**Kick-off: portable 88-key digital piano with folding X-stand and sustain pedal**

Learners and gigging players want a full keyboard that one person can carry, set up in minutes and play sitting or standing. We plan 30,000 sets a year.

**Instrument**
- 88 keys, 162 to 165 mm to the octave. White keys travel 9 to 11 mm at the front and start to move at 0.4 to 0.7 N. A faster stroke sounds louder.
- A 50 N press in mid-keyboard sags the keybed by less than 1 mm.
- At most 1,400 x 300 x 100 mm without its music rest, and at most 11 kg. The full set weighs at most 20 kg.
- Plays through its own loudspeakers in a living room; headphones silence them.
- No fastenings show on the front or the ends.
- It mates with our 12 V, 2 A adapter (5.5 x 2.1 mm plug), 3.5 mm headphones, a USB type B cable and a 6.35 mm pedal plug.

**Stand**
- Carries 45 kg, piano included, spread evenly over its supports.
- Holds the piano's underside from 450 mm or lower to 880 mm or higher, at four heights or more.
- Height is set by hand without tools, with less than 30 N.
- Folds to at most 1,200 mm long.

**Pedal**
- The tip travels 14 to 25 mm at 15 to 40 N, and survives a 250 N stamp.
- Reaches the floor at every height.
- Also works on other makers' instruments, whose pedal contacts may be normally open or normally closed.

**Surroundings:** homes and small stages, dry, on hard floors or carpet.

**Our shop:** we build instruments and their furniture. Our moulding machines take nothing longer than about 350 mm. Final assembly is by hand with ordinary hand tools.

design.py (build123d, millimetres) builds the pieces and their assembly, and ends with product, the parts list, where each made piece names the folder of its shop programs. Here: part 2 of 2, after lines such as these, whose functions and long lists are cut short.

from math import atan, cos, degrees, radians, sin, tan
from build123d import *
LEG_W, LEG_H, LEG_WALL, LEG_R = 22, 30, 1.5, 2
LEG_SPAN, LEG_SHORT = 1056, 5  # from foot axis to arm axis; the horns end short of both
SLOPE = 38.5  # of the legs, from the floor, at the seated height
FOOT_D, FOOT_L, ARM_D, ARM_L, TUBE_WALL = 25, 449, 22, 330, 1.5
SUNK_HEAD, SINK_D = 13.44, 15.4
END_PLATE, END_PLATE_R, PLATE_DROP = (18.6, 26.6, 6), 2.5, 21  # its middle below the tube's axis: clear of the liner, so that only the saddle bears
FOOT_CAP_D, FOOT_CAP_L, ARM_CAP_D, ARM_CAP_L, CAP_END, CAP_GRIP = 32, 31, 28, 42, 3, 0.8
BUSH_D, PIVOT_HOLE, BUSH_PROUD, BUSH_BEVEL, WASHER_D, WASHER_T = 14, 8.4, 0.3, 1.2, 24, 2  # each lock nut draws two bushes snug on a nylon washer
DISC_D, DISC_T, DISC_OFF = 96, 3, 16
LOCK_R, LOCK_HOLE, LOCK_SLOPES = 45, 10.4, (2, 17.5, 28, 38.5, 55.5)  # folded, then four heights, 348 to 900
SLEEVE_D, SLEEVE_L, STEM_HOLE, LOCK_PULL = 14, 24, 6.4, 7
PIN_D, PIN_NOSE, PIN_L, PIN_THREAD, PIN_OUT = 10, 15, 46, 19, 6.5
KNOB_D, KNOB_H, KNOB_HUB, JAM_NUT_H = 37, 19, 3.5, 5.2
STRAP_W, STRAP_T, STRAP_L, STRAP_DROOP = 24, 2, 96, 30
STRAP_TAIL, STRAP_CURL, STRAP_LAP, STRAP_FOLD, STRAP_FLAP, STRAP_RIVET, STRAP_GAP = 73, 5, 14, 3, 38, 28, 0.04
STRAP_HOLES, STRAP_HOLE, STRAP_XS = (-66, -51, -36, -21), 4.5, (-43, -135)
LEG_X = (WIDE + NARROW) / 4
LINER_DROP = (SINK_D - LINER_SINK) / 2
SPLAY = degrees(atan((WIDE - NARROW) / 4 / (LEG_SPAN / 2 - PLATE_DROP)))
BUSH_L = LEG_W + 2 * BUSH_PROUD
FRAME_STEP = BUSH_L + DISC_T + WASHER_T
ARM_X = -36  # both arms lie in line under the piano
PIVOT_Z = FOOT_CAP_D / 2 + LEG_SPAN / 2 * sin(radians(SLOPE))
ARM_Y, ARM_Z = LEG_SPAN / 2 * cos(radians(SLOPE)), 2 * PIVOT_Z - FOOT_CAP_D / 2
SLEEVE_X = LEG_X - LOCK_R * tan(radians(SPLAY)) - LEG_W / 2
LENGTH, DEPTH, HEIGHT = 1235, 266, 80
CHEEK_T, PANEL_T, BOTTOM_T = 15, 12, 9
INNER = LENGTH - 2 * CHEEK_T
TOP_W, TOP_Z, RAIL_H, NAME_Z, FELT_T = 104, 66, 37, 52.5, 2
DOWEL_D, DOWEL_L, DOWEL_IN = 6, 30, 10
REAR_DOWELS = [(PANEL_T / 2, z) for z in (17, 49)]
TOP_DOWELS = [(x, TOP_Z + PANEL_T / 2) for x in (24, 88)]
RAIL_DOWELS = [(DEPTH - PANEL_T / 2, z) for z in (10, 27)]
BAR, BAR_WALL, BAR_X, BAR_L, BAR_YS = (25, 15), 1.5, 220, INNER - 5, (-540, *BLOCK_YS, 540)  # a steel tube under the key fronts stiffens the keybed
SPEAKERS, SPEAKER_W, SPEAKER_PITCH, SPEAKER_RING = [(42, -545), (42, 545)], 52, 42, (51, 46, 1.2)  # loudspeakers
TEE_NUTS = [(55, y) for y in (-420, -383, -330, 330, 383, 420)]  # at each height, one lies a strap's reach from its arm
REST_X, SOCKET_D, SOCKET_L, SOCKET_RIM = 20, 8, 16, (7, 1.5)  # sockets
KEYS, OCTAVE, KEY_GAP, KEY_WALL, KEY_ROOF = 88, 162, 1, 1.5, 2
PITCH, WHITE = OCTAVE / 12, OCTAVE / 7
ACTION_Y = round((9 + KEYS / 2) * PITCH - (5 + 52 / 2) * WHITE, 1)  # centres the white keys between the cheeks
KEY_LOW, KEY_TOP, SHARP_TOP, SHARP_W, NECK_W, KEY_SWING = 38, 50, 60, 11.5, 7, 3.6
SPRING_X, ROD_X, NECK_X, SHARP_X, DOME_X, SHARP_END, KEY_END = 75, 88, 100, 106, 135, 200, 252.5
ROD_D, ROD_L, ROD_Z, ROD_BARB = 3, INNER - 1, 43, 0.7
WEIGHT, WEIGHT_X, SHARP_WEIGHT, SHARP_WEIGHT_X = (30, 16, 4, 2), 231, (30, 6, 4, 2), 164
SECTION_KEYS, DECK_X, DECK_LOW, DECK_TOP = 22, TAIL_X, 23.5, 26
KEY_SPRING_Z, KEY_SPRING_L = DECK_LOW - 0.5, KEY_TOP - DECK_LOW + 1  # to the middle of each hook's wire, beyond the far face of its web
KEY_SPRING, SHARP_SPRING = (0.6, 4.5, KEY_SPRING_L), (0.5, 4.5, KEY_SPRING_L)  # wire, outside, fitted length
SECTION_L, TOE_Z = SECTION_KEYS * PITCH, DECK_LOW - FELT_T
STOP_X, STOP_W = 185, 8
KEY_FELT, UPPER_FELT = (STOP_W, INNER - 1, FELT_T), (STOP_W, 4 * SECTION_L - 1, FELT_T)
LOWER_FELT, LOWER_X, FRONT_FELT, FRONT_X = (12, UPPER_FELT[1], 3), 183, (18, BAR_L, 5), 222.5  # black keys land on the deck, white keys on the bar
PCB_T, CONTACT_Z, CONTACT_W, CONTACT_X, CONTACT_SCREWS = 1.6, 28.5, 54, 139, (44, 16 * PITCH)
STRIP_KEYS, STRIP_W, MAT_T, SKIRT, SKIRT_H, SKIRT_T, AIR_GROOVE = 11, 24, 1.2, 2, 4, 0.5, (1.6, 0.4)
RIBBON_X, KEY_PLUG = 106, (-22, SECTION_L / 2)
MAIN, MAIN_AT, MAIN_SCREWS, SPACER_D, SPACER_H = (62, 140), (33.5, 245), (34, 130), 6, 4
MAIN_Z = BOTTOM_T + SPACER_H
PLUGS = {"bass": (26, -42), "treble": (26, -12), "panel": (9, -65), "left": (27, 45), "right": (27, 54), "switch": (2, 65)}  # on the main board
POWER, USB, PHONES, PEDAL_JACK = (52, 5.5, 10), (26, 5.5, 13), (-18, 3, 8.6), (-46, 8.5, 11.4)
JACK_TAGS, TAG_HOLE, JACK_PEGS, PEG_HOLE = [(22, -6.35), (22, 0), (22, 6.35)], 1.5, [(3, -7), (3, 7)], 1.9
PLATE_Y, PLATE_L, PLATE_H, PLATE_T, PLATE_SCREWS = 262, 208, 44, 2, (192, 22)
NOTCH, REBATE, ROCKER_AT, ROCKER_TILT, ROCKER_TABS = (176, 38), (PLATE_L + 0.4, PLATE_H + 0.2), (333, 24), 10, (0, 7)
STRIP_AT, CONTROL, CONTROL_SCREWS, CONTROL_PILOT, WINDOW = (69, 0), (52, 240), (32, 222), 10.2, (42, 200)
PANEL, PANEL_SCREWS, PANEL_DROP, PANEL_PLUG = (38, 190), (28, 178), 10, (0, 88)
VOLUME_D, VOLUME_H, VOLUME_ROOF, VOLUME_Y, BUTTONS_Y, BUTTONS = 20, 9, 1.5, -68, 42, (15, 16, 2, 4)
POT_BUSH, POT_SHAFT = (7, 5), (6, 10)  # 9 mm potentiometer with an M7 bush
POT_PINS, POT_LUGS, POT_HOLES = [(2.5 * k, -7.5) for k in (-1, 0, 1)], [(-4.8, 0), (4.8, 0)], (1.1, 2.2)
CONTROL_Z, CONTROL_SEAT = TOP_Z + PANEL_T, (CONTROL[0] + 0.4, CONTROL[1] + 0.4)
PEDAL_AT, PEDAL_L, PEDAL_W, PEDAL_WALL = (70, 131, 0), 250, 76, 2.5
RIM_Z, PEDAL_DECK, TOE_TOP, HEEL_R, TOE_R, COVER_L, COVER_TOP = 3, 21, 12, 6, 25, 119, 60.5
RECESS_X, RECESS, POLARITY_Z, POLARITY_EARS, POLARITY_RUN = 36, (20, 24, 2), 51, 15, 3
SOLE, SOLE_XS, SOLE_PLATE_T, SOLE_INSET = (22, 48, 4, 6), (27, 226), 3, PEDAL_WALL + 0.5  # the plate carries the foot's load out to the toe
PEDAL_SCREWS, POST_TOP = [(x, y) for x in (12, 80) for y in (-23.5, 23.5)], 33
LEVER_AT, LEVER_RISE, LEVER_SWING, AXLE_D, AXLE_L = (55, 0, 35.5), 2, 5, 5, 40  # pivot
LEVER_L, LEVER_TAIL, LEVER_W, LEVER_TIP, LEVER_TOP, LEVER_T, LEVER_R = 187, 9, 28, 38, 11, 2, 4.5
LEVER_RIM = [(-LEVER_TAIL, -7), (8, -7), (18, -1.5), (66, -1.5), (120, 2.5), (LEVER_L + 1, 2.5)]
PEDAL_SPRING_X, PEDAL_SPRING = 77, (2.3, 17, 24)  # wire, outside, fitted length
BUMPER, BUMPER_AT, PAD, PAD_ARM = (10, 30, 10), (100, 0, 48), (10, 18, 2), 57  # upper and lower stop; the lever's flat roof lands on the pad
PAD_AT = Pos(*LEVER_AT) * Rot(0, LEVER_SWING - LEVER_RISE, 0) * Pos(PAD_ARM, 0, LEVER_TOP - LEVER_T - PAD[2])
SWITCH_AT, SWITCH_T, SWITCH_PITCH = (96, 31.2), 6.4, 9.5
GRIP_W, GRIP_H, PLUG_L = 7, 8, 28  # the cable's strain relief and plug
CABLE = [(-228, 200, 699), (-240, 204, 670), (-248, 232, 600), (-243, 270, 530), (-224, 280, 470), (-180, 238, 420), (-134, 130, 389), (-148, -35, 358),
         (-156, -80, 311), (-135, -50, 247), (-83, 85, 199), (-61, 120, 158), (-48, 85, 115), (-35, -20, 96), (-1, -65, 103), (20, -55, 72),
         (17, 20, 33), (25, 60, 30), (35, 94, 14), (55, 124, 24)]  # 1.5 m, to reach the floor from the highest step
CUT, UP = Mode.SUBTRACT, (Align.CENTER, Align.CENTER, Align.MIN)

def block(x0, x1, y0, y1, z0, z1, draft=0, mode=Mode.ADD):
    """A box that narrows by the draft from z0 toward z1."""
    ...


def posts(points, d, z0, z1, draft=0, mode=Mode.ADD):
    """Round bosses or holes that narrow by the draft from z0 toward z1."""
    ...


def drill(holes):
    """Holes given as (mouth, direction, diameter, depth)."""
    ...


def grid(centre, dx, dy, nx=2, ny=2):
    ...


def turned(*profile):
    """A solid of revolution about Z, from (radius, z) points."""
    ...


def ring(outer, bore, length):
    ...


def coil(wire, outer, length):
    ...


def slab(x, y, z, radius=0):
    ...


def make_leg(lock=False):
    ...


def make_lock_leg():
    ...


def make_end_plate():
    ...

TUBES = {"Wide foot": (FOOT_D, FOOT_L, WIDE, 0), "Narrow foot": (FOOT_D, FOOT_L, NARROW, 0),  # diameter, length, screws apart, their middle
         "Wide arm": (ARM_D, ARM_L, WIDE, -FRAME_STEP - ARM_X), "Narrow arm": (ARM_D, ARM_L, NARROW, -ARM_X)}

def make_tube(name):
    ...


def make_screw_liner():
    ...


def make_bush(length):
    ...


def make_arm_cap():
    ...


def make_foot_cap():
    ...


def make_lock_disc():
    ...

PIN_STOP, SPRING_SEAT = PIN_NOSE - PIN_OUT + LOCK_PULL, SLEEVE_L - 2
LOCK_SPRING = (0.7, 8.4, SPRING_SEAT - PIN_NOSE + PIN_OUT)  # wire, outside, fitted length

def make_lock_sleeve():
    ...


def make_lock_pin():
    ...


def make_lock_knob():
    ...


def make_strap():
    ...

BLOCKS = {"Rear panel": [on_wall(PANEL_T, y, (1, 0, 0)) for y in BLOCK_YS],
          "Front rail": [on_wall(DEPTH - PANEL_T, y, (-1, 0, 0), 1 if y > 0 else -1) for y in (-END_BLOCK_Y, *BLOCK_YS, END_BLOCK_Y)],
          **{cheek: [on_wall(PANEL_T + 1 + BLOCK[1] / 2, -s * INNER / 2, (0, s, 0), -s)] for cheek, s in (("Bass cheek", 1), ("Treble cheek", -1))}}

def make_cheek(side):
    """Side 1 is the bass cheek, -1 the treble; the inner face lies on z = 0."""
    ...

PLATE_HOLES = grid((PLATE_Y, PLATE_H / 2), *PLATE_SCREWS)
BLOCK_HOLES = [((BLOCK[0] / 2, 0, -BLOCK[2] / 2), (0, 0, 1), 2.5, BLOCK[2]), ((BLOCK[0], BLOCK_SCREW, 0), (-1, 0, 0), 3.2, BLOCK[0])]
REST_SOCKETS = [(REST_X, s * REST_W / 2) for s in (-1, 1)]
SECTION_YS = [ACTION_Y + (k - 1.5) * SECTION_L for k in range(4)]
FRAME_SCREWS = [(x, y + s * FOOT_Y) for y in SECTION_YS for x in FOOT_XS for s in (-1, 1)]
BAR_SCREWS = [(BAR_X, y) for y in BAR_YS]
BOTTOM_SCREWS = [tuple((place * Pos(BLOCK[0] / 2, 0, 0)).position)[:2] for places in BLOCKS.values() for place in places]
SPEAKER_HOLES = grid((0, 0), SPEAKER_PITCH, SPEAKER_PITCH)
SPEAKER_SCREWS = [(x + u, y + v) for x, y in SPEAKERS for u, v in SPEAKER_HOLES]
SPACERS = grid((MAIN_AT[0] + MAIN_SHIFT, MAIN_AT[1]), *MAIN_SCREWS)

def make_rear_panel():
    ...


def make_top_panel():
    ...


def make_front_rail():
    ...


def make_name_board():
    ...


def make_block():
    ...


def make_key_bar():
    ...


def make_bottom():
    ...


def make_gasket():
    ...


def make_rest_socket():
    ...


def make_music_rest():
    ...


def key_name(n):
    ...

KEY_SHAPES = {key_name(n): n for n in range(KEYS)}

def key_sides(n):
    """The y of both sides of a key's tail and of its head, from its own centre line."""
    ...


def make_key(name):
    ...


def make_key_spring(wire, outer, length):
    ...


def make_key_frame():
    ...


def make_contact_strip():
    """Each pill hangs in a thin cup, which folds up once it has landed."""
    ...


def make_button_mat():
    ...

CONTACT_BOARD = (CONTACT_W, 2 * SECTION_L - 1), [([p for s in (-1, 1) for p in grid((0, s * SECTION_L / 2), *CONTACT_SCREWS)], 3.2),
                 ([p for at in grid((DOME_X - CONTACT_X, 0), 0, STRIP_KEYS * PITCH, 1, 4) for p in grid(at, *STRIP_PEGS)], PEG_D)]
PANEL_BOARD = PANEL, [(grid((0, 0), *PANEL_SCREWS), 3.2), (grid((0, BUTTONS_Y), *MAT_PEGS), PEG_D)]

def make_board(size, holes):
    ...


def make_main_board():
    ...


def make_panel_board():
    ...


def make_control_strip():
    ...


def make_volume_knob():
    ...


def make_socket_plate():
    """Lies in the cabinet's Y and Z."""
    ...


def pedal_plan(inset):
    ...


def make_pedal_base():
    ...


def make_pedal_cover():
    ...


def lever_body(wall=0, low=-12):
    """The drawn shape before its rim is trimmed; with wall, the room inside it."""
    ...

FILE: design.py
def make_pedal_lever():
    with BuildPart() as lever:
        add(lever_body())
        add(lever_body(LEVER_T), mode=CUT)
        with BuildSketch(Plane.XZ):
            Polygon(*LEVER_RIM, (LEVER_L + 1, LEVER_TOP + 1), (-LEVER_TAIL, LEVER_TOP + 1), align=None)
            Circle(AXLE_D / 2 + 0.1, mode=CUT)
        extrude(amount=LEVER_TIP, both=True, mode=Mode.INTERSECT)
    return lever.part


def make_sole_plate():
    with BuildPart() as plate:
        extrude(pedal_plan(SOLE_INSET), SOLE_PLATE_T)
        posts(PEDAL_SCREWS, 4, 0, SOLE_PLATE_T, mode=CUT)
    return plate.part


# ================================================================ Bought parts
def pan_screw(d, length):
    with BuildPart() as screw:
        add(turned((0, -length), (0.1 * d, -length), (d / 2, 0.8 * d - length), (d / 2, 0), (0.95 * d, 0), (0.95 * d, 0.48 * d), (0.63 * d, 0.83 * d), (0, 0.83 * d)))
        with Locations((0, 0, 0.83 * d)), PolarLocations(0, 2, 0, 180):
            Box(d, 0.2 * d, 0.8 * d, mode=CUT)
    return screw.part


def socket_screw(d, length, head, key):
    with BuildPart() as screw:
        add(turned((0, -length), (d / 2, -length), *head, (0, head[-1][1])))
        with BuildSketch(Plane.XY.offset(head[-1][1])):
            RegularPolygon(key / 2, 6, major_radius=False)
        extrude(amount=-0.6 * key, mode=CUT)
    return screw.part


def nut(d, flats, height, collar=0):
    with BuildPart() as part:
        with BuildSketch():
            RegularPolygon(flats / 2, 6, major_radius=False)
        extrude(amount=height)
        if collar:
            posts([(0, 0)], flats - 0.8, height, height + collar, 20)
        Hole(d / 2)
    return part.part


def peg(d, length, lead):
    return turned((0, 0), (d / 2 - lead, 0), (d / 2, lead), (d / 2, length - lead), (d / 2 - lead, length), (0, length))


def make_tube_screw():
    return socket_screw(6, 40, [(3, 3 - SUNK_HEAD / 2), (SUNK_HEAD / 2, 0)], 4)


def make_pivot_bolt():
    return socket_screw(8, 60, [(4, 0), (7, 0), (7, 0.7), (6.3, 1.8), (2.9, 4.4)], 5)


def make_knob_insert():
    return turned((3, -10), (3.5, -10), (3.5, 0), (3, 0))


def make_strap_rivet():
    return turned((0, -6.4), (2, -5.8), (3.5, -4), (2, -4), (2, 0), (3.5, 0), (2, 1.8), (0, 2.4))


def make_thumb_screw():
    return turned((0, -8), (7, -8), (8, -7), (8.3, 0), (2.5, 0), (2.5, 30), (0, 30))


def make_dowel():
    return peg(DOWEL_D, DOWEL_L, 1)


def make_block_screw():
    return turned((0, -30), (1.5, -26.4), (1.5, -1.5), (3, 0), (0, 0))


def make_tee_nut():
    return turned((2.5, -6.8), (3.25, -6.8), (3.25, 0), (8.5, 0), (8.5, 1.2), (2.5, 1.2))


def make_pedal_plug():
    return turned((0, -PLUG_L), (3, -PLUG_L), (4, -20), (6, -18), (6, 0), (3.175, 0), (3.175, 22), (2.4, 24), (3, 27), (0, 30.5))


def make_pedal_pin():
    return peg(AXLE_D, AXLE_L, 0.5)


def make_speaker():
    """Faces -z; its tags lie at +y, the plus tag toward -x."""
    with BuildPart() as speaker:
        add(slab(SPEAKER_W, SPEAKER_W, 0.8, 4))
        add(turned((0, 0), (23.4, 0), (22, 18), (19, 18), (19, 21), (20, 21), (20, 29), (19, 29), (19, 32), (0, 32)))
        add(turned((0, 0), (22, 0), (8, 14), (0, 11)), mode=CUT)
        add(Pos(0, 0, -SPEAKER_RING[2]) * ring(*SPEAKER_RING))
        posts(SPEAKER_HOLES, 3.4, 0, 0.8, mode=CUT)
        with Locations((-3, 0), (3, 0)):
            block(-1.2, 1.2, 18, 26, 19, 19.5)
    return speaker.part


def make_pedal_jack():
    """6.35 mm socket; the plug enters along +x."""
    with BuildPart() as jack:
        block(0, 30, -9, 9, 0, 17)
        with Locations(*JACK_TAGS):
            block(-0.2, 0.2, -0.6, 0.6, 0, -3.5)
        posts(JACK_PEGS, PEG_HOLE - 0.1, 0, -1)
        with Locations(Plane.YZ), Locations((0, PEDAL_JACK[1])):
            posts([(0, 0)], 11, 0, -5)
            posts([(0, 0)], 6.45, -5, 27, mode=CUT)
    return jack.part


def make_rocker_housing():
    with BuildPart() as switch:
        block(-10.5, 10.5, -7.5, 7.5, 0, 2)
        block(-9.5, 9.5, -6.35, 6.35, 0, -12.5)
        with BuildSketch(Plane.XZ):
            Polygon((-10.1, -PLATE_T), (-9.5, -8), (9.5, -8), (10.1, -PLATE_T), align=None)  # snap arms
        extrude(amount=5, both=True)
        block(-8.5, 8.5, -5.6, 5.6, 2, -5, mode=CUT)
        with Locations(*[(x, 0) for x in ROCKER_TABS]):
            block(-0.4, 0.4, -2.4, 2.4, -12.5, -20)
    return switch.part


def make_rocker():
    with BuildPart() as rocker:
        with BuildSketch(Plane.XZ):
            Polygon((-8, -2), (8, -2), (7.6, 3), (0, 1.6), (-7.6, 3), align=None)
        extrude(amount=5.55, both=True)
    return rocker.part


def make_pot_body():
    with BuildPart() as body:
        add(Pos(0, -0.3) * slab(9.5, 10.6, PANEL_DROP, 0.8))
        block(-4.25, 4.25, -7.8, 0, 4.2, 5.8)
        posts(POT_PINS, 0.8, 5, -3.5)
        with Locations(*POT_LUGS):
            block(-0.4, 0.4, -0.9, 0.9, -3.5, PANEL_DROP)
        posts([(0, 0)], POT_BUSH[0], PANEL_DROP, PANEL_DROP + POT_BUSH[1])
        posts([(0, 0)], POT_SHAFT[0] + 0.12, PANEL_DROP - 2, PANEL_DROP + POT_BUSH[1], mode=CUT)
    return body.part


def make_pot_shaft():
    top = PANEL_DROP + POT_SHAFT[1]
    with BuildPart() as shaft:
        posts([(0, 0)], POT_SHAFT[0], PANEL_DROP - 1.8, top)
        block(-0.5, 0.5, -4, 4, top - 4.5, top, mode=CUT)
        with PolarLocations(POT_SHAFT[0] / 2, 18, 10):
            block(-0.25, 0.25, -0.2, 0.2, top - 4.5, top, mode=CUT)
    return shaft.part


MICRO_HINGE, MICRO_TAGS, MICRO_LEVER, MICRO_LIFT = (-8.6, 7.6), (-8, 0.8, 8), 16, 17


def make_micro_case():
    with BuildPart() as case:
        block(-9.9, 9.9, -2.9, 7.3, 0, SWITCH_T)
        posts(grid((0, 0), SWITCH_PITCH, 0, 2, 1), 2.35, 0, SWITCH_T, mode=CUT)
        posts([MICRO_HINGE], 1.3, 1.3, SWITCH_T - 1.3, mode=CUT)
        with Locations(*[(x, 0) for x in MICRO_TAGS]):
            block(-0.25, 0.25, -6.4, -2.9, 1.6, 4.8)
    return case.part


def make_micro_lever():
    with BuildPart() as lever:
        with Locations(Location((*MICRO_HINGE, 0), (0, 0, MICRO_LIFT))):
            posts([(0, 0)], 1.2, 1.4, SWITCH_T - 1.4)
            block(0, MICRO_LEVER, -0.15, 0.15, 1.4, SWITCH_T - 1.4)
            posts([(MICRO_LEVER, 1.1)], 2.5, 1.4, SWITCH_T - 1.4)
    return lever.part


def make_polarity_body():
    with BuildPart() as body:
        block(-3, 3, -10, 10, 0, -0.5)
        block(-3, 3, -5, 5, 0, -5.5)
        posts(grid((0, 0), 0, POLARITY_EARS, 1, 2), 2.4, 0, -0.5, mode=CUT)
        block(-1.6, 1.6, -1.5 - POLARITY_RUN / 2, 1.5 + POLARITY_RUN / 2, 0, -3, mode=CUT)
        with GridLocations(0, 3.5, 1, 3):
            block(-1, 1, -0.2, 0.2, -5.5, -9)
    return body.part


def make_cable_grip():
    """The strain relief that is moulded on the pedal's cable."""
    with BuildPart() as grip:
        block(-2, 6.5, -5, 5, 0, GRIP_H + 2)
        block(0.9, 4.5, -5, 5, 0, GRIP_H + 2, mode=CUT)
        block(0, 5, -GRIP_W / 2, GRIP_W / 2, 0, GRIP_H)
        drill([((-2, 0, GRIP_H / 2), (1, 0, 0), 3.5, 8.5)])
    return grip.part


# ================================================================ Places
SWING = Pos(-FRAME_STEP, 0, PIVOT_Z) * Rot(90 - SLOPE, 0, 0)  # its arm is at the bass end
FIXED = Pos(0, 0, PIVOT_Z) * Rot(SLOPE - 90, 0, 0)
LEGS = [frame * Pos(s * LEG_X, 0, 0) * Rot(0, 0, 90 - 90 * s * wide) * Rot(0, SPLAY, 0) for frame, wide in ((SWING, 1), (FIXED, -1)) for s in (-1, 1)]
TUBE_ENDS = {"Wide arm": SWING, "Narrow foot": SWING * Rot(180, 0, 0), "Narrow arm": FIXED, "Wide foot": FIXED * Rot(180, 0, 0)}
TUBE_AT = {name: end * Pos(-TUBES[name][3], 0, LEG_SPAN / 2) for name, end in TUBE_ENDS.items()}
TUBE_SEATS = [(end * Pos(s * TUBES[name][2] / 2, 0, LEG_SPAN / 2), TUBES[name][0] / 2) for name, end in TUBE_ENDS.items() for s in (-1, 1)]
ALONG_X = Rot(0, 90, 0)
CROSSES = [Pos(s * LEG_X, 0, PIVOT_Z) for s in (-1, 1)]
FACE = BUSH_L / 2
LOCK = FIXED * Pos(SLEEVE_X, 0, LOCK_R) * ALONG_X

STRAPS = [Pos(x, s * ARM_Y, ARM_Z) * Rot(0, 0, 90 + 90 * s) * Rot(-STRAP_DROOP, 0, 0) for x, s in zip(STRAP_XS, (-1, 1))]
PIANO = Pos(ARM_X - DEPTH / 2, 0, ARM_Z + ARM_CAP_D / 2)
KEY_AT = [PIANO * Pos(0, ACTION_Y + (n - (KEYS - 1) / 2) * PITCH, 0) for n in range(KEYS)]
WHITES = [n for n in range(KEYS) if key_sides(n)[1]]
SHARPS = [n for n in range(KEYS) if n not in WHITES]
CONTACT_BOARDS = [PIANO * Pos(CONTACT_X, ACTION_Y + s * SECTION_L, CONTACT_Z) for s in (-1, 1)]

BLOCK_AT = [PIANO * place for places in BLOCKS.values() for place in places]
SPEAKER_AT = [PIANO * Pos(x, y, BOTTOM_T + SPACER_H) * Rot(0, 0, 180 * (y > 0)) for x, y in SPEAKERS]
MAIN_PLACE = PIANO * Pos(*MAIN_AT, MAIN_Z)
JACK = MAIN_PLACE * Pos(-MAIN[0] / 2, PEDAL_JACK[0], PCB_T)
CONTROLS = PIANO * Pos(*STRIP_AT, CONTROL_Z - PLATE_T)
VOLUME = CONTROLS * Pos(0, VOLUME_Y, -PANEL_DROP)
REAR = PIANO * Plane.YZ.location
ROCKER = REAR * Pos(*ROCKER_AT) * Rot(180, 0, 0)
PEDAL = Pos(*PEDAL_AT)
MICRO = PEDAL * Pos(SWITCH_AT[0], SWITCH_T / 2, SWITCH_AT[1]) * Rot(90, 0, 0)
POLARITY = PEDAL * Pos(RECESS_X, 0, POLARITY_Z)
FLIP = Rot(180, 0, 0)


def caps(names, length):
    return [Pos(TUBE_AT[name].position) * Rot(0, 90 * s, 0) * Pos(0, 0, TUBES[name][1] / 2 + CAP_END - length) for name in names for s in (-1, 1)]


def copies(piece, places):
    return [place * piece for place in places]


def at(frame, points, z, turn=Location()):
    return [frame * Pos(x, y, z) * turn for x, y in points]


def keys(name):
    return copies(make_key(name), [KEY_AT[n] for n in range(KEYS) if key_name(n) == name])


if __name__ == "__main__":
    assembly = Compound(children=[
        *copies(make_leg(), LEGS[:3]),  # Leg
        LEGS[3] * make_lock_leg(),  # Lock leg-1
        *copies(make_end_plate(), [seat * Pos(0, 0, -PLATE_DROP - END_PLATE[2] / 2) for seat, _ in TUBE_SEATS]),  # End plate
        *copies(make_bush(BUSH_L + DISC_T), [c * Pos(-FRAME_STEP - FACE, 0, 0) * ALONG_X for c in CROSSES]),  # Long bush
        *copies(make_bush(BUSH_L), [c * Pos(-FACE, 0, 0) * ALONG_X for c in CROSSES]),  # Short bush
        TUBE_AT["Wide arm"] * make_tube("Wide arm"),  # Wide arm-1
        TUBE_AT["Narrow foot"] * make_tube("Narrow foot"),  # Narrow foot-1
        TUBE_AT["Narrow arm"] * make_tube("Narrow arm"),  # Narrow arm-1
        TUBE_AT["Wide foot"] * make_tube("Wide foot"),  # Wide foot-1
        *copies(make_screw_liner(), [seat * Pos(0, 0, r - LINER_DROP) for seat, r in TUBE_SEATS]),  # Screw liner
        *copies(make_tube_screw(), [seat * Pos(0, 0, r + (SUNK_HEAD - SINK_D) / 2) for seat, r in TUBE_SEATS]),  # Tube screw
        *copies(make_arm_cap(), caps(("Wide arm", "Narrow arm"), ARM_CAP_L)),  # Arm cap
        *copies(make_foot_cap(), caps(("Narrow foot", "Wide foot"), FOOT_CAP_L)),  # Foot cap
        *copies(make_pivot_bolt(), [c * Pos(FACE, 0, 0) * ALONG_X for c in CROSSES]),  # Pivot bolt
        *copies(nut(8, 13, 6.8, 2.4), [c * Pos(-FRAME_STEP - FACE, 0, 0) * Rot(0, -90, 0) for c in CROSSES]),  # Pivot nut
        *copies(ring(WASHER_D, PIVOT_HOLE, WASHER_T), [c * Pos(-FACE - WASHER_T, 0, 0) * ALONG_X for c in CROSSES]),  # Pivot washer
        LEGS[1] * Plane((LEG_W / 2, 0, (LEG_W + DISC_T) / 2 * tan(radians(SPLAY))), (0, 0, 1), (1, 0, 0)).location * make_lock_disc(),  # Lock disc-1
        LOCK * make_lock_sleeve(),  # Lock sleeve-1
        LOCK * Pos(0, 0, -PIN_OUT) * make_lock_pin(),  # Lock pin-1
        LOCK * Pos(0, 0, PIN_NOSE - PIN_OUT) * coil(*LOCK_SPRING),  # Lock spring-1
        LOCK * Pos(0, 0, SLEEVE_L) * nut(6, 10, JAM_NUT_H),  # Jam nut-1
        LOCK * Pos(0, 0, SLEEVE_L + JAM_NUT_H) * FLIP * make_knob_insert(),  # Knob insert-1
        LOCK * Pos(0, 0, SLEEVE_L + JAM_NUT_H) * make_lock_knob(),  # Lock knob-1
        *copies(make_strap(), STRAPS),  # Strap
        *copies(make_strap_rivet(), [s * Pos(0, STRAP_RIVET, ARM_D / 2 + STRAP_T) for s in STRAPS]),  # Strap rivet
        *copies(make_thumb_screw(), [s * Pos(STRAP_HOLES[0], STRAP_L - STRAP_W / 2, ARM_D / 2 - 2 * STRAP_CURL - STRAP_T) for s in STRAPS]),  # Thumb screw
        PIANO * Pos(0, -INNER / 2, 0) * Rot(90, 0, 0) * make_cheek(1),  # Bass cheek-1
        PIANO * Pos(0, INNER / 2, 0) * Rot(90, 0, 0) * make_cheek(-1),  # Treble cheek-1
        PIANO * make_rear_panel(),  # Rear panel-1
        PIANO * make_top_panel(),  # Top panel-1
        PIANO * make_front_rail(),  # Front rail-1
        PIANO * make_bottom(),  # Bottom-1
        PIANO * make_name_board(),  # Name board-1
        PIANO * Pos(TOP_W - STOP_W / 2, 0, NAME_Z - FELT_T) * slab(*KEY_FELT),  # Key felt-1
        *copies(make_dowel(), [PIANO * Pos(x, s * (INNER / 2 + DOWEL_IN), z) * Rot(90 * s, 0, 0) for s in (-1, 1) for x, z in REAR_DOWELS + TOP_DOWELS + RAIL_DOWELS]),  # Dowel
        *copies(make_block(), BLOCK_AT),  # Corner block
        *copies(make_block_screw(), [b * Pos(BLOCK_HOLES[1][0]) * ALONG_X for b in BLOCK_AT]),  # Block screw
        *copies(pan_screw(3.5, 19), at(PIANO, FRAME_SCREWS + BAR_SCREWS + BOTTOM_SCREWS, 0, FLIP)),  # Bottom screw
        *copies(make_tee_nut(), at(PIANO, TEE_NUTS, BOTTOM_T)),  # Tee nut
        *copies(make_rest_socket(), at(PIANO, REST_SOCKETS, CONTROL_Z)),  # Rest socket
        PIANO * Pos(REST_X, 0, CONTROL_Z + 2 - SOCKET_L) * make_music_rest(),  # Music rest-1
        *copies(make_key_frame(), [PIANO * Pos(0, y, 0) for y in SECTION_YS]),  # Key frame
        PIANO * Pos(BAR_X, 0, BOTTOM_T) * make_key_bar(),  # Key bar-1
        PIANO * Pos(FRONT_X, 0, BOTTOM_T + BAR[1]) * slab(*FRONT_FELT),  # Front stop felt-1
        PIANO * Pos(LOWER_X, ACTION_Y, DECK_TOP) * slab(*LOWER_FELT),  # Lower stop felt-1
        PIANO * Pos(STOP_X, ACTION_Y, TOE_Z) * slab(*UPPER_FELT),  # Upper stop felt-1
        PIANO * Pos(ROD_X, 0, ROD_Z) * Rot(90, 0, 0) * Cylinder(ROD_D / 2, ROD_L),  # Pivot rod-1
        *keys("Low A key"),  # Low A key
        *keys("C key"),  # C key
        *keys("D key"),  # D key
        *keys("E key"),  # E key
        *keys("F key"),  # F key
        *keys("G key"),  # G key
        *keys("A key"),  # A key
        *keys("B key"),  # B key
        *keys("Top C key"),  # Top C key
        *keys("Sharp key"),  # Sharp key
        *copies(slab(*WEIGHT), [KEY_AT[n] * Pos(WEIGHT_X, sum(key_sides(n)[1]) / 2, KEY_TOP - KEY_ROOF - WEIGHT[2]) for n in WHITES]),  # Key weight
        *copies(slab(*SHARP_WEIGHT), [KEY_AT[n] * Pos(SHARP_WEIGHT_X, 0, SHARP_TOP - KEY_ROOF - SHARP_WEIGHT[2]) for n in SHARPS]),  # Sharp weight
        *copies(make_key_spring(*KEY_SPRING), [KEY_AT[n] * Pos(SPRING_X, 0, KEY_SPRING_Z) for n in WHITES]),  # Key spring
        *copies(make_key_spring(*SHARP_SPRING), [KEY_AT[n] * Pos(SPRING_X, 0, KEY_SPRING_Z) for n in SHARPS]),  # Sharp spring
        *copies(make_board(*CONTACT_BOARD), CONTACT_BOARDS),  # Contact board
        *copies(make_contact_strip(), at(PIANO, grid((DOME_X, ACTION_Y), 0, STRIP_KEYS * PITCH, 1, 8), CONTACT_Z + PCB_T)),  # Contact strip
        *copies(pan_screw(2.9, 9.5), [p for b in CONTACT_BOARDS for p in at(b, CONTACT_BOARD[1][0][0], PCB_T)]),  # Contact screw
        *copies(make_gasket(), at(PIANO, SPEAKERS, BOTTOM_T)),  # Speaker gasket
        *copies(make_speaker(), SPEAKER_AT),  # Loudspeaker
        *copies(pan_screw(3, 12), at(PIANO, SPEAKER_SCREWS, BOTTOM_T + SPACER_H + 0.8)),  # Speaker screw
        MAIN_PLACE * make_main_board(),  # Main board-1
        *copies(ring(SPACER_D, 3.2, SPACER_H), at(PIANO, SPACERS + SPEAKER_SCREWS, BOTTOM_T)),  # Board spacer
        *copies(pan_screw(3, 12), at(PIANO, SPACERS, MAIN_Z + PCB_T)),  # Main board screw
        JACK * make_pedal_jack(),  # Pedal jack-1
        JACK * Pos(-5, 0, PEDAL_JACK[1]) * ALONG_X * make_pedal_plug(),  # Pedal plug-1
        REAR * make_socket_plate(),  # Socket plate-1
        ROCKER * make_rocker_housing(),  # Power switch-1
        ROCKER * Pos(0, 0, 1) * Rot(0, -ROCKER_TILT, 0) * make_rocker(),  # Power rocker-1
        *copies(pan_screw(2.9, 9.5), at(REAR, PLATE_HOLES, 0, FLIP) + at(CONTROLS, grid((0, 0), *CONTROL_SCREWS), PLATE_T) + at(CONTROLS, PANEL_BOARD[1][0][0], -PANEL_DROP - PCB_T, FLIP)),  # Panel screw
        CONTROLS * make_control_strip(),  # Control strip-1
        CONTROLS * Pos(0, 0, -PANEL_DROP - PCB_T) * make_panel_board(),  # Panel board-1
        CONTROLS * Pos(0, BUTTONS_Y, -PANEL_DROP) * make_button_mat(),  # Button mat-1
        VOLUME * make_pot_body(),  # Volume pot-1
        VOLUME * make_pot_shaft(),  # Volume shaft-1
        VOLUME * Pos(0, 0, PANEL_DROP + PLATE_T) * nut(POT_BUSH[0], 10, 2),  # Volume nut-1
        VOLUME * Pos(0, 0, PANEL_DROP + POT_SHAFT[1] + VOLUME_ROOF - VOLUME_H) * make_volume_knob(),  # Volume knob-1
        PEDAL * make_pedal_base(),  # Pedal base-1
        PEDAL * make_pedal_cover(),  # Pedal cover-1
        PEDAL * Pos(*LEVER_AT) * Rot(0, -LEVER_RISE, 0) * make_pedal_lever(),  # Pedal lever-1
        PEDAL * Pos(*LEVER_AT) * Pos(0, AXLE_L / 2, 0) * Rot(90, 0, 0) * make_pedal_pin(),  # Pedal pin-1
        PEDAL * Pos(PEDAL_SPRING_X, 0, PEDAL_DECK) * coil(*PEDAL_SPRING),  # Pedal spring-1
        PEDAL * Pos(*BUMPER_AT) * slab(*BUMPER),  # Pedal bumper-1
        PEDAL * PAD_AT * slab(*PAD),  # Pedal pad-1
        PEDAL * Pos(0, 0, SOLE[2]) * make_sole_plate(),  # Sole plate-1
        *copies(slab(*SOLE), [PEDAL * Pos(x, 0, 0) for x in SOLE_XS]),  # Pedal sole
        *copies(pan_screw(3.5, 38), at(PEDAL, PEDAL_SCREWS, SOLE[2], FLIP)),  # Pedal screw
        MICRO * make_micro_case(),  # Microswitch-1
        MICRO * make_micro_lever(),  # Microswitch lever-1
        *copies(pan_screw(2.2, 13), at(MICRO, grid((0, 0), SWITCH_PITCH, 0, 2, 1), 0, FLIP)),  # Microswitch screw
        POLARITY * make_polarity_body(),  # Polarity switch-1
        POLARITY * Pos(0, -POLARITY_RUN / 2, -2.9) * slab(3, 3, 11.9),  # Polarity slider-1
        *copies(pan_screw(2.2, 6.5), at(POLARITY, grid((0, 0), 0, POLARITY_EARS, 1, 2), -0.5, FLIP)),  # Polarity screw
        PEDAL * Pos(0, 0, PEDAL_DECK) * make_cable_grip(),  # Cable grip-1
    ])

    def point(place, x=0, y=0, z=0):
        return [round(v, 3) for v in (place * Pos(x, y, z)).position]

    def way(place, x=0, y=0, z=0):
        return [round(b - a, 3) for a, b in zip(point(place), point(place, x, y, z))]

    def every(piece, count, first=1):
        return [f"{piece}-{k}" for k in range(first, first + count)]

    def frame_parts(k):
        counts = {"End plate": 4, "Screw liner": 4, "Tube screw": 4, "Arm cap": 2, "Foot cap": 2, "Strap": 1, "Strap rivet": 1, "Thumb screw": 1}
        return [c for piece, count in counts.items() for c in every(piece, count, 1 + k * count)]

    def put(names, direction=(0, 0, 1), travel=60):
        return {"put": [names] if isinstance(names, str) else names, "from": list(direction), "travel": travel}

    def made(material, finish, *names):
        return {n: {"folder": n.lower().replace(" ", "_"), "material": material, "finish": finish} for n in names}

    def bought(name, material, finish, grams, **more):
        return {"bought": name, "material": material, "finish": finish, "grams": grams, **more}

    def hinge(name, on, place, axis, limits, **more):
        return {"name": name, "type": "hinge", "on": on, "moves": name, "at": point(place), "axis": axis, "range": limits, **more}

    def slide(name, on, place, axis, limits, **more):
        return {**hinge(name, on, place, axis, limits, **more), "type": "slide"}

    def wire(d, *points, finish="red plastic"):
        return {"d": d, "finish": finish, "through": [["piano", p] for p in points]}

    def inside(*points):
        return [point(PIANO, *p) for p in points]

    def plug(name, z, dx=0, dy=0):
        return point(MAIN_PLACE * Pos(*PLUGS[name]), dx, dy, PCB_T + z)

    def ribbon(board, name, side):
        """A flat cable: down through the deck, under its rib, then on edge behind the keys."""
        y, to = board.position.Y + KEY_PLUG[1], MAIN_AT[1] + PLUGS[name][1]
        return [wire(0.9, point(board * Pos(*KEY_PLUG), 0, k, PCB_T + 1.5),
                     *inside((RIBBON_X + 1, y + k, 30), (RIBBON_X, y + k, 22), (RIBBON_X - 8, y + k, 12), (SPRING_X, y + k, 11.5),
                             (67, y + 25 * side, 21 + k), (67, to - 25 * side, 21 + k), (68, to + k, 16)), plug(name, 1.5, 0, k), finish="white plastic")
                for _, k in grid((0, 0), 0, 1, 1, 20)]

    X, Y, Z, BACK, BASS, DOWN = (1, 0, 0), (0, 1, 0), (0, 0, 1), (-1, 0, 0), (0, -1, 0), (0, 0, -1)
    note = [["A", "A#", "B", "C", "C#", "D", "D#", "E", "F", "F#", "G", "G#"][n % 12] + str((n + 9) // 12) for n in range(KEYS)]
    key = [f"{key_name(n)}-{sum(key_name(m) == key_name(n) for m in range(n + 1))}" for n in range(KEYS)]
    weight, spring = ({**dict(zip(WHITES, every(f"Key {p}", len(WHITES)))), **dict(zip(SHARPS, every(f"Sharp {p}", len(SHARPS))))} for p in ("weight", "spring"))
    legs, outward = every("Leg", 3) + ["Lock leg-1"], [way(end, z=1) for end in TUBE_ENDS.values()]
    plates = [[f"End plate-{k}" for k in pair] for pair in ((1, 3), (2, 4), (5, 7), (6, 8))]  # of each leg: arm end, foot end
    bushes, liners = every("Long bush", 2) + every("Short bush", 2), {tube: every("Screw liner", 2, 2 * k + 1) for k, tube in enumerate(TUBE_ENDS)}
    panels = ["Rear panel-1"] * 2 + ["Top panel-1"] * 2 + ["Front rail-1"] * 2
    walls = [wall + "-1" for wall, places in BLOCKS.items() for _ in places]
    POT, ON_OFF = "9 mm board potentiometer with threaded bush and split shaft of 10 mm, 10k linear", "snap-in rocker switch, single pole, 6 A"
    MICROSWITCH, SLIDER = "subminiature changeover microswitch, hinged lever with a round tip, 5 A", "panel slide switch SPDT, 3 mm travel, 0.5 A"
    FOLD, RAISE = 3.3 - 2 * SLOPE, 166 - 2 * SLOPE  # flat with arm on foot, and upright until the legs meet
    core, tags, pins = point(PEDAL, 6.5, 0, PEDAL_DECK + GRIP_H / 2), [point(MICRO, x, -6, SWITCH_T / 2) for x in MICRO_TAGS], [point(POLARITY, 0, 3.5 * k, -9) for k in (-1, 0, 1)]
    tune = [39, 43, 46]  # C, E and G from middle C

    product = {
        "name": "88-key digital piano on a double X-stand, with sustain pedal",
        "yearly": 30000,
        "pieces": {
            **made("mild steel S235", "black paint", "End plate", *TUBES, "Screw liner"),
            **made("structural steel S355", "black paint", "Leg", "Lock leg", "Lock disc"),
            **made("steel C45", "black paint", "Music rest"),
            **made("cold-heading steel C10C", "black paint", "Lock sleeve", "Short bush", "Long bush"),
            **made("bolt steel 23MnB4", "zinc steel", "Lock pin"),
            **made("mild steel S235", "zinc steel", "Pivot rod", "Key bar", "Key weight", "Sharp weight"),
            **made("structural steel S355", "zinc steel", "Sole plate"),
            **made("structural steel S355", "chrome", "Pedal lever"),
            **made("spring steel", "zinc steel", "Lock spring", "Key spring", "Sharp spring", "Pedal spring"),
            **made("rubber", "black rubber", "Arm cap", "Foot cap", "Pedal bumper", "Pedal pad", "Pedal sole"),
            **made("rubber, fabric-reinforced", "black rubber", "Strap"),
            **made("silicone", "grey rubber", "Contact strip", "Button mat"),
            **made("felt", "#8c1420 felt", "Key felt", "Front stop felt", "Lower stop felt", "Upper stop felt"),
            **made("foam", "black foam", "Speaker gasket"),
            **made("MDF", "#1e1e1e paint", "Bass cheek", "Treble cheek", "Rear panel", "Top panel", "Front rail", "Name board"),
            **made("MDF", "MDF", "Bottom"),
            **made("pine", "pine", "Corner block"),
            **made("ABS", "white plastic", *[k for k in KEY_SHAPES if k != "Sharp key"]),
            **made("ABS", "black plastic", "Sharp key", "Key frame", "Lock knob", "Rest socket", "Control strip", "Socket plate", "Volume knob", "Pedal base", "Pedal cover"),
            **made("FR4", "green", "Contact board", "Main board", "Panel board"),
            "Tube screw": {"bought": "ISO10642 M6x40", "finish": "blackened steel"},
            "Pivot bolt": {"bought": "ISO7380 M8x60", "finish": "zinc steel"},
            **{name: {"bought": size} for name, size in {
                "Pivot nut": "ISO7040 M8", "Jam nut": "ISO4032 M6", "Knob insert": "INSERT M6x10", "Strap rivet": "RIVET 4x4",
                "Block screw": "WOOD 3x30", "Bottom screw": "TAPPING 3.5x19", "Contact screw": "TAPPING 2.9x9.5", "Speaker screw": "TAPPING 3x12",
                "Panel screw": "TAPPING 2.9x9.5", "Main board screw": "TAPPING 3x12", "Pedal screw": "TAPPING 3.5x38", "Microswitch screw": "TAPPING 2.2x13",
                "Polarity screw": "TAPPING 2.2x6.5", "Pedal pin": "ISO2338 5x40"}.items()},
            "Pivot washer": bought("plastic washer M8, 8.4 x 24 x 2, wide, nylon", "pa6", "black plastic", 0.9),
            "Thumb screw": bought("thumb screw M5 x 30, plastic head 16", "steel", "blackened steel", 6),
            "Dowel": bought("beech dowel pin, 6 by 30", "beech", "beech", 0.6),
            "Tee nut": bought("tee nut M5 x 8, steel", "mild steel", "zinc steel", 2.7),
            "Board spacer": bought("round spacer M3 x 4, bore 3.2, outside 6, nylon", "pa6", "white plastic", 0.1),
            "Loudspeaker": bought("2 inch loudspeaker in a square frame, 8 ohm, 5 W", "zinc steel", "zinc steel", 106),
            "Pedal jack": bought("6.35 mm jack socket, board-mounted", "pa6, glass-filled", "black plastic", 8),
            "Pedal plug": bought("moulded jack plug 6.35 mm, mono, of the pedal cable", "pvc", "black plastic", 12),
            "Cable grip": bought("moulded strain relief of the pedal cable", "pvc", "black plastic", 1),
            "Power switch": bought(ON_OFF, "pa6", "black plastic", 3), "Power rocker": bought(ON_OFF, "pa6", "black plastic", 1),
            "Volume pot": bought(POT, "zinc steel", "zinc steel", 3.4, threads=[{"male": True, "d": 7, "pitch": 0.75, "from": [0, 0, 10.5], "to": [0, 0, 15]}]),
            "Volume shaft": bought(POT, "aluminium", "aluminium", 1.1),
            "Volume nut": bought("potentiometer nut M7 x 0.75", "nickel brass", "nickel", 0.7, threads=[{"male": False, "d": 7, "pitch": 0.75, "from": [0, 0, 0], "to": [0, 0, 2]}]),
            "Microswitch": bought(MICROSWITCH, "pbt", "black plastic", 1.4), "Microswitch lever": bought(MICROSWITCH, "stainless steel 301", "stainless steel", 0.15),
            "Polarity switch": bought(SLIDER, "zinc steel", "zinc steel", 1), "Polarity slider": bought(SLIDER, "pom", "black plastic", 0.1),
        },
        "bodies": {
            "piano": [],
            "stand": ["Leg-3", "Lock leg-1", "Narrow arm-1", "Wide foot-1", "Lock sleeve-1", "Lock spring-1", *every("Short bush", 2), *every("Pivot washer", 2),
                      *every("Pivot bolt", 2), *every("Pivot nut", 2), *frame_parts(1)],
            "height": ["Leg-1", "Leg-2", "Wide arm-1", "Narrow foot-1", "Lock disc-1", *every("Long bush", 2), *frame_parts(0)],
            "lock": ["Lock pin-1", "Jam nut-1", "Knob insert-1", "Lock knob-1"],
            **{note[n]: [key[n], weight[n]] for n in range(KEYS)},
            "power": ["Power rocker-1"], "volume": ["Volume shaft-1", "Volume knob-1"], "rest": ["Music rest-1"], "plug": ["Pedal plug-1"],
            "pedal": ["Pedal lever-1"], "sustain": ["Microswitch lever-1"], "polarity": ["Polarity slider-1"],
        },
        "joins": [
            *[[p, leg, "weld"] for leg, pair in zip(legs, plates) for p in pair],  # MIG plug welds, from outside
            *[[bush, leg, "weld"] for bush, leg in zip(bushes, legs)],  # on both walls, and dressed flush
            *[[liner, tube + "-1", "weld"] for tube, pair in liners.items() for liner in pair],
            ["Lock disc-1", "Leg-2", "weld"], ["Lock sleeve-1", "Lock leg-1", "weld"],
            *[[f"{cap} cap-{k + 1}", tubes[k // 2] + "-1", "press"] for cap, tubes in (("Arm", ("Wide arm", "Narrow arm")), ("Foot", ("Narrow foot", "Wide foot"))) for k in range(4)],
            ["Knob insert-1", "Lock knob-1", "press"],  # the knurled insert is melted in
            # each strap is a riveted loop that can be pushed along its arm, and its rubber only grips the screw's thread
            *[j for k, arm in ((1, "Wide arm-1"), (2, "Narrow arm-1")) for j in ([f"Strap-{k}", arm, "tie"], [f"Thumb screw-{k}", f"Strap-{k}", "press"])],
            *[[f"Dowel-{k + 1}", c, "glue"] for k in range(12) for c in (panels[k % 6], ("Bass cheek-1", "Treble cheek-1")[k // 6])],
            *[[b, r, "glue"] for b, r in zip(every("Corner block", 12), walls)],
            ["Top panel-1", "Rear panel-1", "glue"], ["Name board-1", "Top panel-1", "glue"], ["Key felt-1", "Name board-1", "glue"],
            *[[tee, "Bottom-1", "press"] for tee in every("Tee nut", len(TEE_NUTS))],
            *[[socket, "Top panel-1", "glue"] for socket in every("Rest socket", 2)],
            *[[f"{felt} stop felt-1", frame, "glue"] for felt in ("Lower", "Upper") for frame in every("Key frame", 4)],
            ["Front stop felt-1", "Key bar-1", "glue"], *[["Pivot rod-1", frame, "snap"] for frame in every("Key frame", 4)],
            *[[weight[n], key[n], "glue"] for n in range(KEYS)],
            *[[f"Contact strip-{k + 1}", f"Contact board-{k // 4 + 1}", "press"] for k in range(8)],  # by barbed pegs, like the button mat
            ["Button mat-1", "Panel board-1", "press"], ["Volume pot-1", "Panel board-1", "solder"], ["Volume knob-1", "Volume shaft-1", "press"],
            ["Pedal jack-1", "Main board-1", "solder"], ["Power switch-1", "Socket plate-1", "snap"],
            ["Pedal pad-1", "Pedal base-1", "glue"], ["Pedal bumper-1", "Pedal cover-1", "glue"],
            *[[sole, "Sole plate-1", "glue"] for sole in every("Pedal sole", 2)],
        ],
        "joints": [
            slide("stand", "piano", PIANO, BACK, [0, 500], loose=True),
            slide("lock", "stand", LOCK, X, [0, LOCK_PULL]),
            hinge("height", "stand", CROSSES[1], BACK, [FOLD, RAISE], after={"stand": 500, "lock": LOCK_PULL}, holds_by=["Lock pin-1", "Lock disc-1"], lifted=True),
            *[hinge(note[n], "piano", KEY_AT[n] * Pos(ROD_X, 0, ROD_Z), Y, [0, KEY_SWING]) for n in range(KEYS)],
            hinge("power", "piano", ROCKER * Pos(0, 0, 1), way(ROCKER, y=1), [0, 2 * ROCKER_TILT]),
            hinge("volume", "piano", VOLUME, Z, [-150, 150]),
            slide("rest", "piano", PIANO * Pos(REST_X, 0, CONTROL_Z), Z, [0, 30], loose=True),
            slide("plug", "piano", JACK * Pos(0, 0, PEDAL_JACK[1]), BACK, [0, 35], loose=True),  # the socket's contact springs grip it
            hinge("pedal", "piano", PEDAL * Pos(*LEVER_AT), Y, [0, LEVER_SWING]),
            hinge("sustain", "piano", MICRO * Pos(*MICRO_HINGE, SWITCH_T / 2), Y, [0, MICRO_LIFT]),
            slide("polarity", "piano", POLARITY, Y, [0, POLARITY_RUN]),
        ],
        "stops": [
            *[{"joint": note[n], "at": a, "between": [key[n], f"{felt} stop felt-1"]} for n in range(KEYS) for a, felt in ((0, "Upper"), (KEY_SWING, "Front" if n in WHITES else "Lower"))],
            {"joint": "lock", "at": 0, "between": ["Jam nut-1", "Lock sleeve-1"]}, {"joint": "lock", "at": LOCK_PULL, "between": ["Lock pin-1", "Lock sleeve-1"]},
            {"joint": "pedal", "at": 0, "between": ["Pedal lever-1", "Pedal bumper-1"]}, {"joint": "pedal", "at": LEVER_SWING, "between": ["Pedal lever-1", "Pedal pad-1"]},
        ],
        "followers": [{"joint": "sustain", "between": ["Microswitch lever-1", "Pedal lever-1"], "toward": -1}],
        "bends": [[f"Contact strip-{n // STRIP_KEYS + 1}", key[n]] for n in range(KEYS)],
        "springs": [
            *[{"copy": spring[n], "from": ["piano", point(KEY_AT[n], SPRING_X, 0, KEY_SPRING_Z)], "to": [note[n], point(KEY_AT[n], SPRING_X, 0, KEY_SPRING_Z + KEY_SPRING_L)]} for n in range(KEYS)],
            {"copy": "Lock spring-1", "from": ["stand", point(LOCK, z=SPRING_SEAT)], "to": ["lock", point(LOCK, z=SPRING_SEAT - LOCK_SPRING[2])]},
            {"copy": "Pedal spring-1", "from": ["piano", point(PEDAL, PEDAL_SPRING_X, 0, PEDAL_DECK)], "to": ["pedal", point(PEDAL, PEDAL_SPRING_X, 0, PEDAL_DECK + PEDAL_SPRING[2])]},
        ],
        "cables": [
            {"d": 3.5, "finish": "black rubber", "through": [["plug", point(JACK, -5 - PLUG_L, 0, PEDAL_JACK[1]), BACK], *[["piano", p] for p in CABLE],
                                                             ["piano", point(PEDAL, 6.5, 0, PEDAL_DECK + GRIP_H / 2), X]]},
            *ribbon(CONTACT_BOARDS[0], "bass", 1), *ribbon(CONTACT_BOARDS[1], "treble", -1),
            *[wire(1.2, point(CONTROLS * Pos(*PANEL_PLUG), k, 0, 2.5 - PANEL_DROP), *inside((STRIP_AT[0] + k, 97, 67), (60 + k, 99, 60), (46 + k, 160, 42)),
                   plug("panel", 12, k), plug("panel", 4, k)) for k in range(-4, 5, 2)],
            *[wire(1.2, point(s, 3 * k, 25, 19.5), *inside((46 + k * side, side * -490, 30), (56 + k * side, 245 - 85 * side, 38)), plug(name, 14, 0, k), plug(name, 4, 0, k))
              for s, name, side in zip(SPEAKER_AT, ("left", "right"), (1, -1)) for k in (-1, 1)],  # in phase: pin 1 to each plus tag
            *[wire(1.6, point(ROCKER, x, 0, -20), *inside((32, ROCKER_AT[0] + x, 28)), plug("switch", 14, k), plug("switch", 4, k)) for k, x in zip((-1, 1), ROCKER_TABS)],
            *[wire(1.2, a, *[point(PEDAL, *p) for p in via], b) for a, via, b in (  # the cable to both commons; make and break to the slide switch
                (core, [(30, -6, 24), (66, -10.5, 22), (84, -10, 22)], tags[0]), (core, [(25, 0, 32)], pins[1]),
                (tags[1], [(88, 10, 22), (66, 10.5, 22), (44, 8, 25)], pins[2]), (tags[2], [(96, 11, 23), (66, 12, 22), (42, 11, 24), (38, -3.5, 33)], pins[0]))],
        ],
        "order": [
            *[{"group": leg, "steps": [put(leg), put(bushes[k], X), put(plates[k][0], outward[k // 2 * 2]), put(plates[k][1], outward[k // 2 * 2 + 1]), *more]}
              for k, (leg, more) in enumerate(zip(legs, ([], [put("Lock disc-1", X)], [], [put("Lock sleeve-1", X)])))],
            *[{"group": tube, "steps": [put(tube + "-1"), put(liners[tube], outward[k])]} for k, tube in enumerate(TUBE_ENDS)],
            put("@Leg-1"), put("Pivot washer-1", X), put("@Leg-3", X), put("Pivot bolt-1", X, 70), put("Pivot nut-1", BACK),
            {"group": "lock leg", "steps": [put("@Lock leg-1"), put("Lock spring-1", BACK), put("Lock pin-1", BACK), put("Jam nut-1", X),
                                            {"group": "knob", "steps": [put("Lock knob-1"), put("Knob insert-1", BACK)]}, put("@knob", X)]},
            put("@Leg-2", X, 300), put("Pivot washer-2", X), put("@lock leg", X, 300), put("Pivot bolt-2", X, 70), put("Pivot nut-2", BACK, 15),
            *[s for k, tube in enumerate(TUBE_ENDS) for s in (put("@" + tube, outward[k]), put(every("Tube screw", 2, 2 * k + 1), outward[k]))],
            *[s for k in (1, 2) for s in ({"put": [f"Strap-{k}"], "in_place": "wound"}, put(f"Strap rivet-{k}", way(STRAPS[k - 1], z=1)), put(f"Thumb screw-{k}", way(STRAPS[k - 1], z=-1)))],
            put(["Arm cap-1", "Arm cap-3", "Foot cap-1", "Foot cap-3"], BACK), put(["Arm cap-2", "Arm cap-4", "Foot cap-2", "Foot cap-4"], X),
            {"group": "cabinet", "steps": [
                put("Top panel-1"), put("Name board-1", DOWN), put("Key felt-1", DOWN), put("Rear panel-1", DOWN), put("Front rail-1", DOWN),
                put(every("Dowel", 6), BASS), put(every("Dowel", 6, 7), Y), put("Bass cheek-1", BASS), put("Treble cheek-1", Y), put(every("Corner block", 12), DOWN),
                put(every("Block screw", 4), X), put(every("Block screw", 6, 5), BACK), put("Block screw-11", Y), put("Block screw-12", BASS), put(every("Rest socket", 2)),
                {"group": "controls", "steps": [put("Panel board-1"), put(["Volume pot-1", "Volume shaft-1"]), put("Button mat-1"), put("Control strip-1"),
                                                put(every("Panel screw", 4, 9), DOWN), put("Volume nut-1"), put("Volume knob-1")]},
                put("@controls"), put(every("Panel screw", 4, 5))]},
            *[{"group": note[n], "steps": [put(key[n]), put(weight[n], DOWN)]} for n in range(KEYS)],
            {"group": "piano", "steps": [
                put("Bottom-1"), put(every("Tee nut", len(TEE_NUTS))), put(every("Key frame", 4)), put(every("Bottom screw", 16), DOWN), put("Upper stop felt-1", X),
                put("Key bar-1"), put(every("Bottom screw", 6, 17), DOWN), put(["Lower stop felt-1", "Front stop felt-1"]),
                put(every("Contact board", 2)), put(every("Contact strip", 8)), put(every("Contact screw", 16)), put("Pivot rod-1"),
                # key by key: tail raised, the toe is pushed under the deck, then the notch drops onto the rod
                *[{"put": ["@" + note[n]], "turn": {"at": point(PIANO, STOP_X, 0, ROD_Z), "axis": Y, "angle": 4.2}, "path": [[10, 0, 0], [0, 0, 60]]} for n in SHARPS + WHITES],
                put(list(spring.values()), BACK),
                put(every("Speaker gasket", 2)), put(every("Board spacer", 12)), put(every("Loudspeaker", 2)), put(every("Speaker screw", 8)),
                {"group": "main", "steps": [put("Main board-1"), put("Pedal jack-1")]}, put("@main"), put(every("Main board screw", 4)),
                {"put": ["@cabinet"], "turn": {"at": point(PIANO, DEPTH), "axis": Y, "angle": 15}, "path": [[30, 0, 0], [0, 0, 100]]}, put(every("Bottom screw", 12, 23), DOWN),
                {"group": "plate", "steps": [put("Socket plate-1"), put(["Power switch-1", "Power rocker-1"], BACK)]}, put("@plate", BACK), put(every("Panel screw", 4), BACK)]},
            put("@piano"), put("Music rest-1"), put("Pedal plug-1", BACK),
            {"group": "pedal", "steps": [
                put("Pedal base-1"), put(["Microswitch-1", "Microswitch lever-1"]), put(every("Microswitch screw", 2), Y), put(["Pedal spring-1", "Pedal pad-1"]),
                put("Pedal lever-1"), put("Pedal pin-1", BASS), put("Cable grip-1"),
                {"group": "cover", "steps": [put("Pedal cover-1"), put(["Polarity switch-1", "Polarity slider-1"], DOWN), put(every("Polarity screw", 2), DOWN), put("Pedal bumper-1", DOWN)]},
                put("@cover"), put("Sole plate-1", DOWN), put(every("Pedal screw", 4), DOWN), put(every("Pedal sole", 2), DOWN)]},
            put("@pedal", X, 300),
        ],
        "show": [
            {"move": {"power": 2 * ROCKER_TILT}, "seconds": 0.5}, {"light": True, "move": {"volume": -90}, "seconds": 1}, {"move": {"pedal": LEVER_SWING}, "seconds": 1},
            *[{"move": {note[n]: KEY_SWING * (n == now) for n in tune}, "seconds": 0.5} for now in (*tune, None)],
            {"move": {"pedal": 0}, "seconds": 1}, {"move": {"volume": 0, "power": 0}, "seconds": 0.8},
        ],
        "beside": ["Pedal base-1"],
        "carries": [{"on": every("Arm cap", 4), "newtons": 365}],  # 45 kg with the piano
        "spec": {"volts": 12, "watts": 16, "loads": [{"joint": "pedal", "newtons": 250}, {"joint": "C4", "newtons": 50}],  # fed by a wall adapter
                 "work": [{"drive": "pedal", "by": "foot", "out": "sustain", "travel": 14}, {"drive": "lock", "by": "hand", "out": "lock", "travel": LOCK_PULL}]},
    }
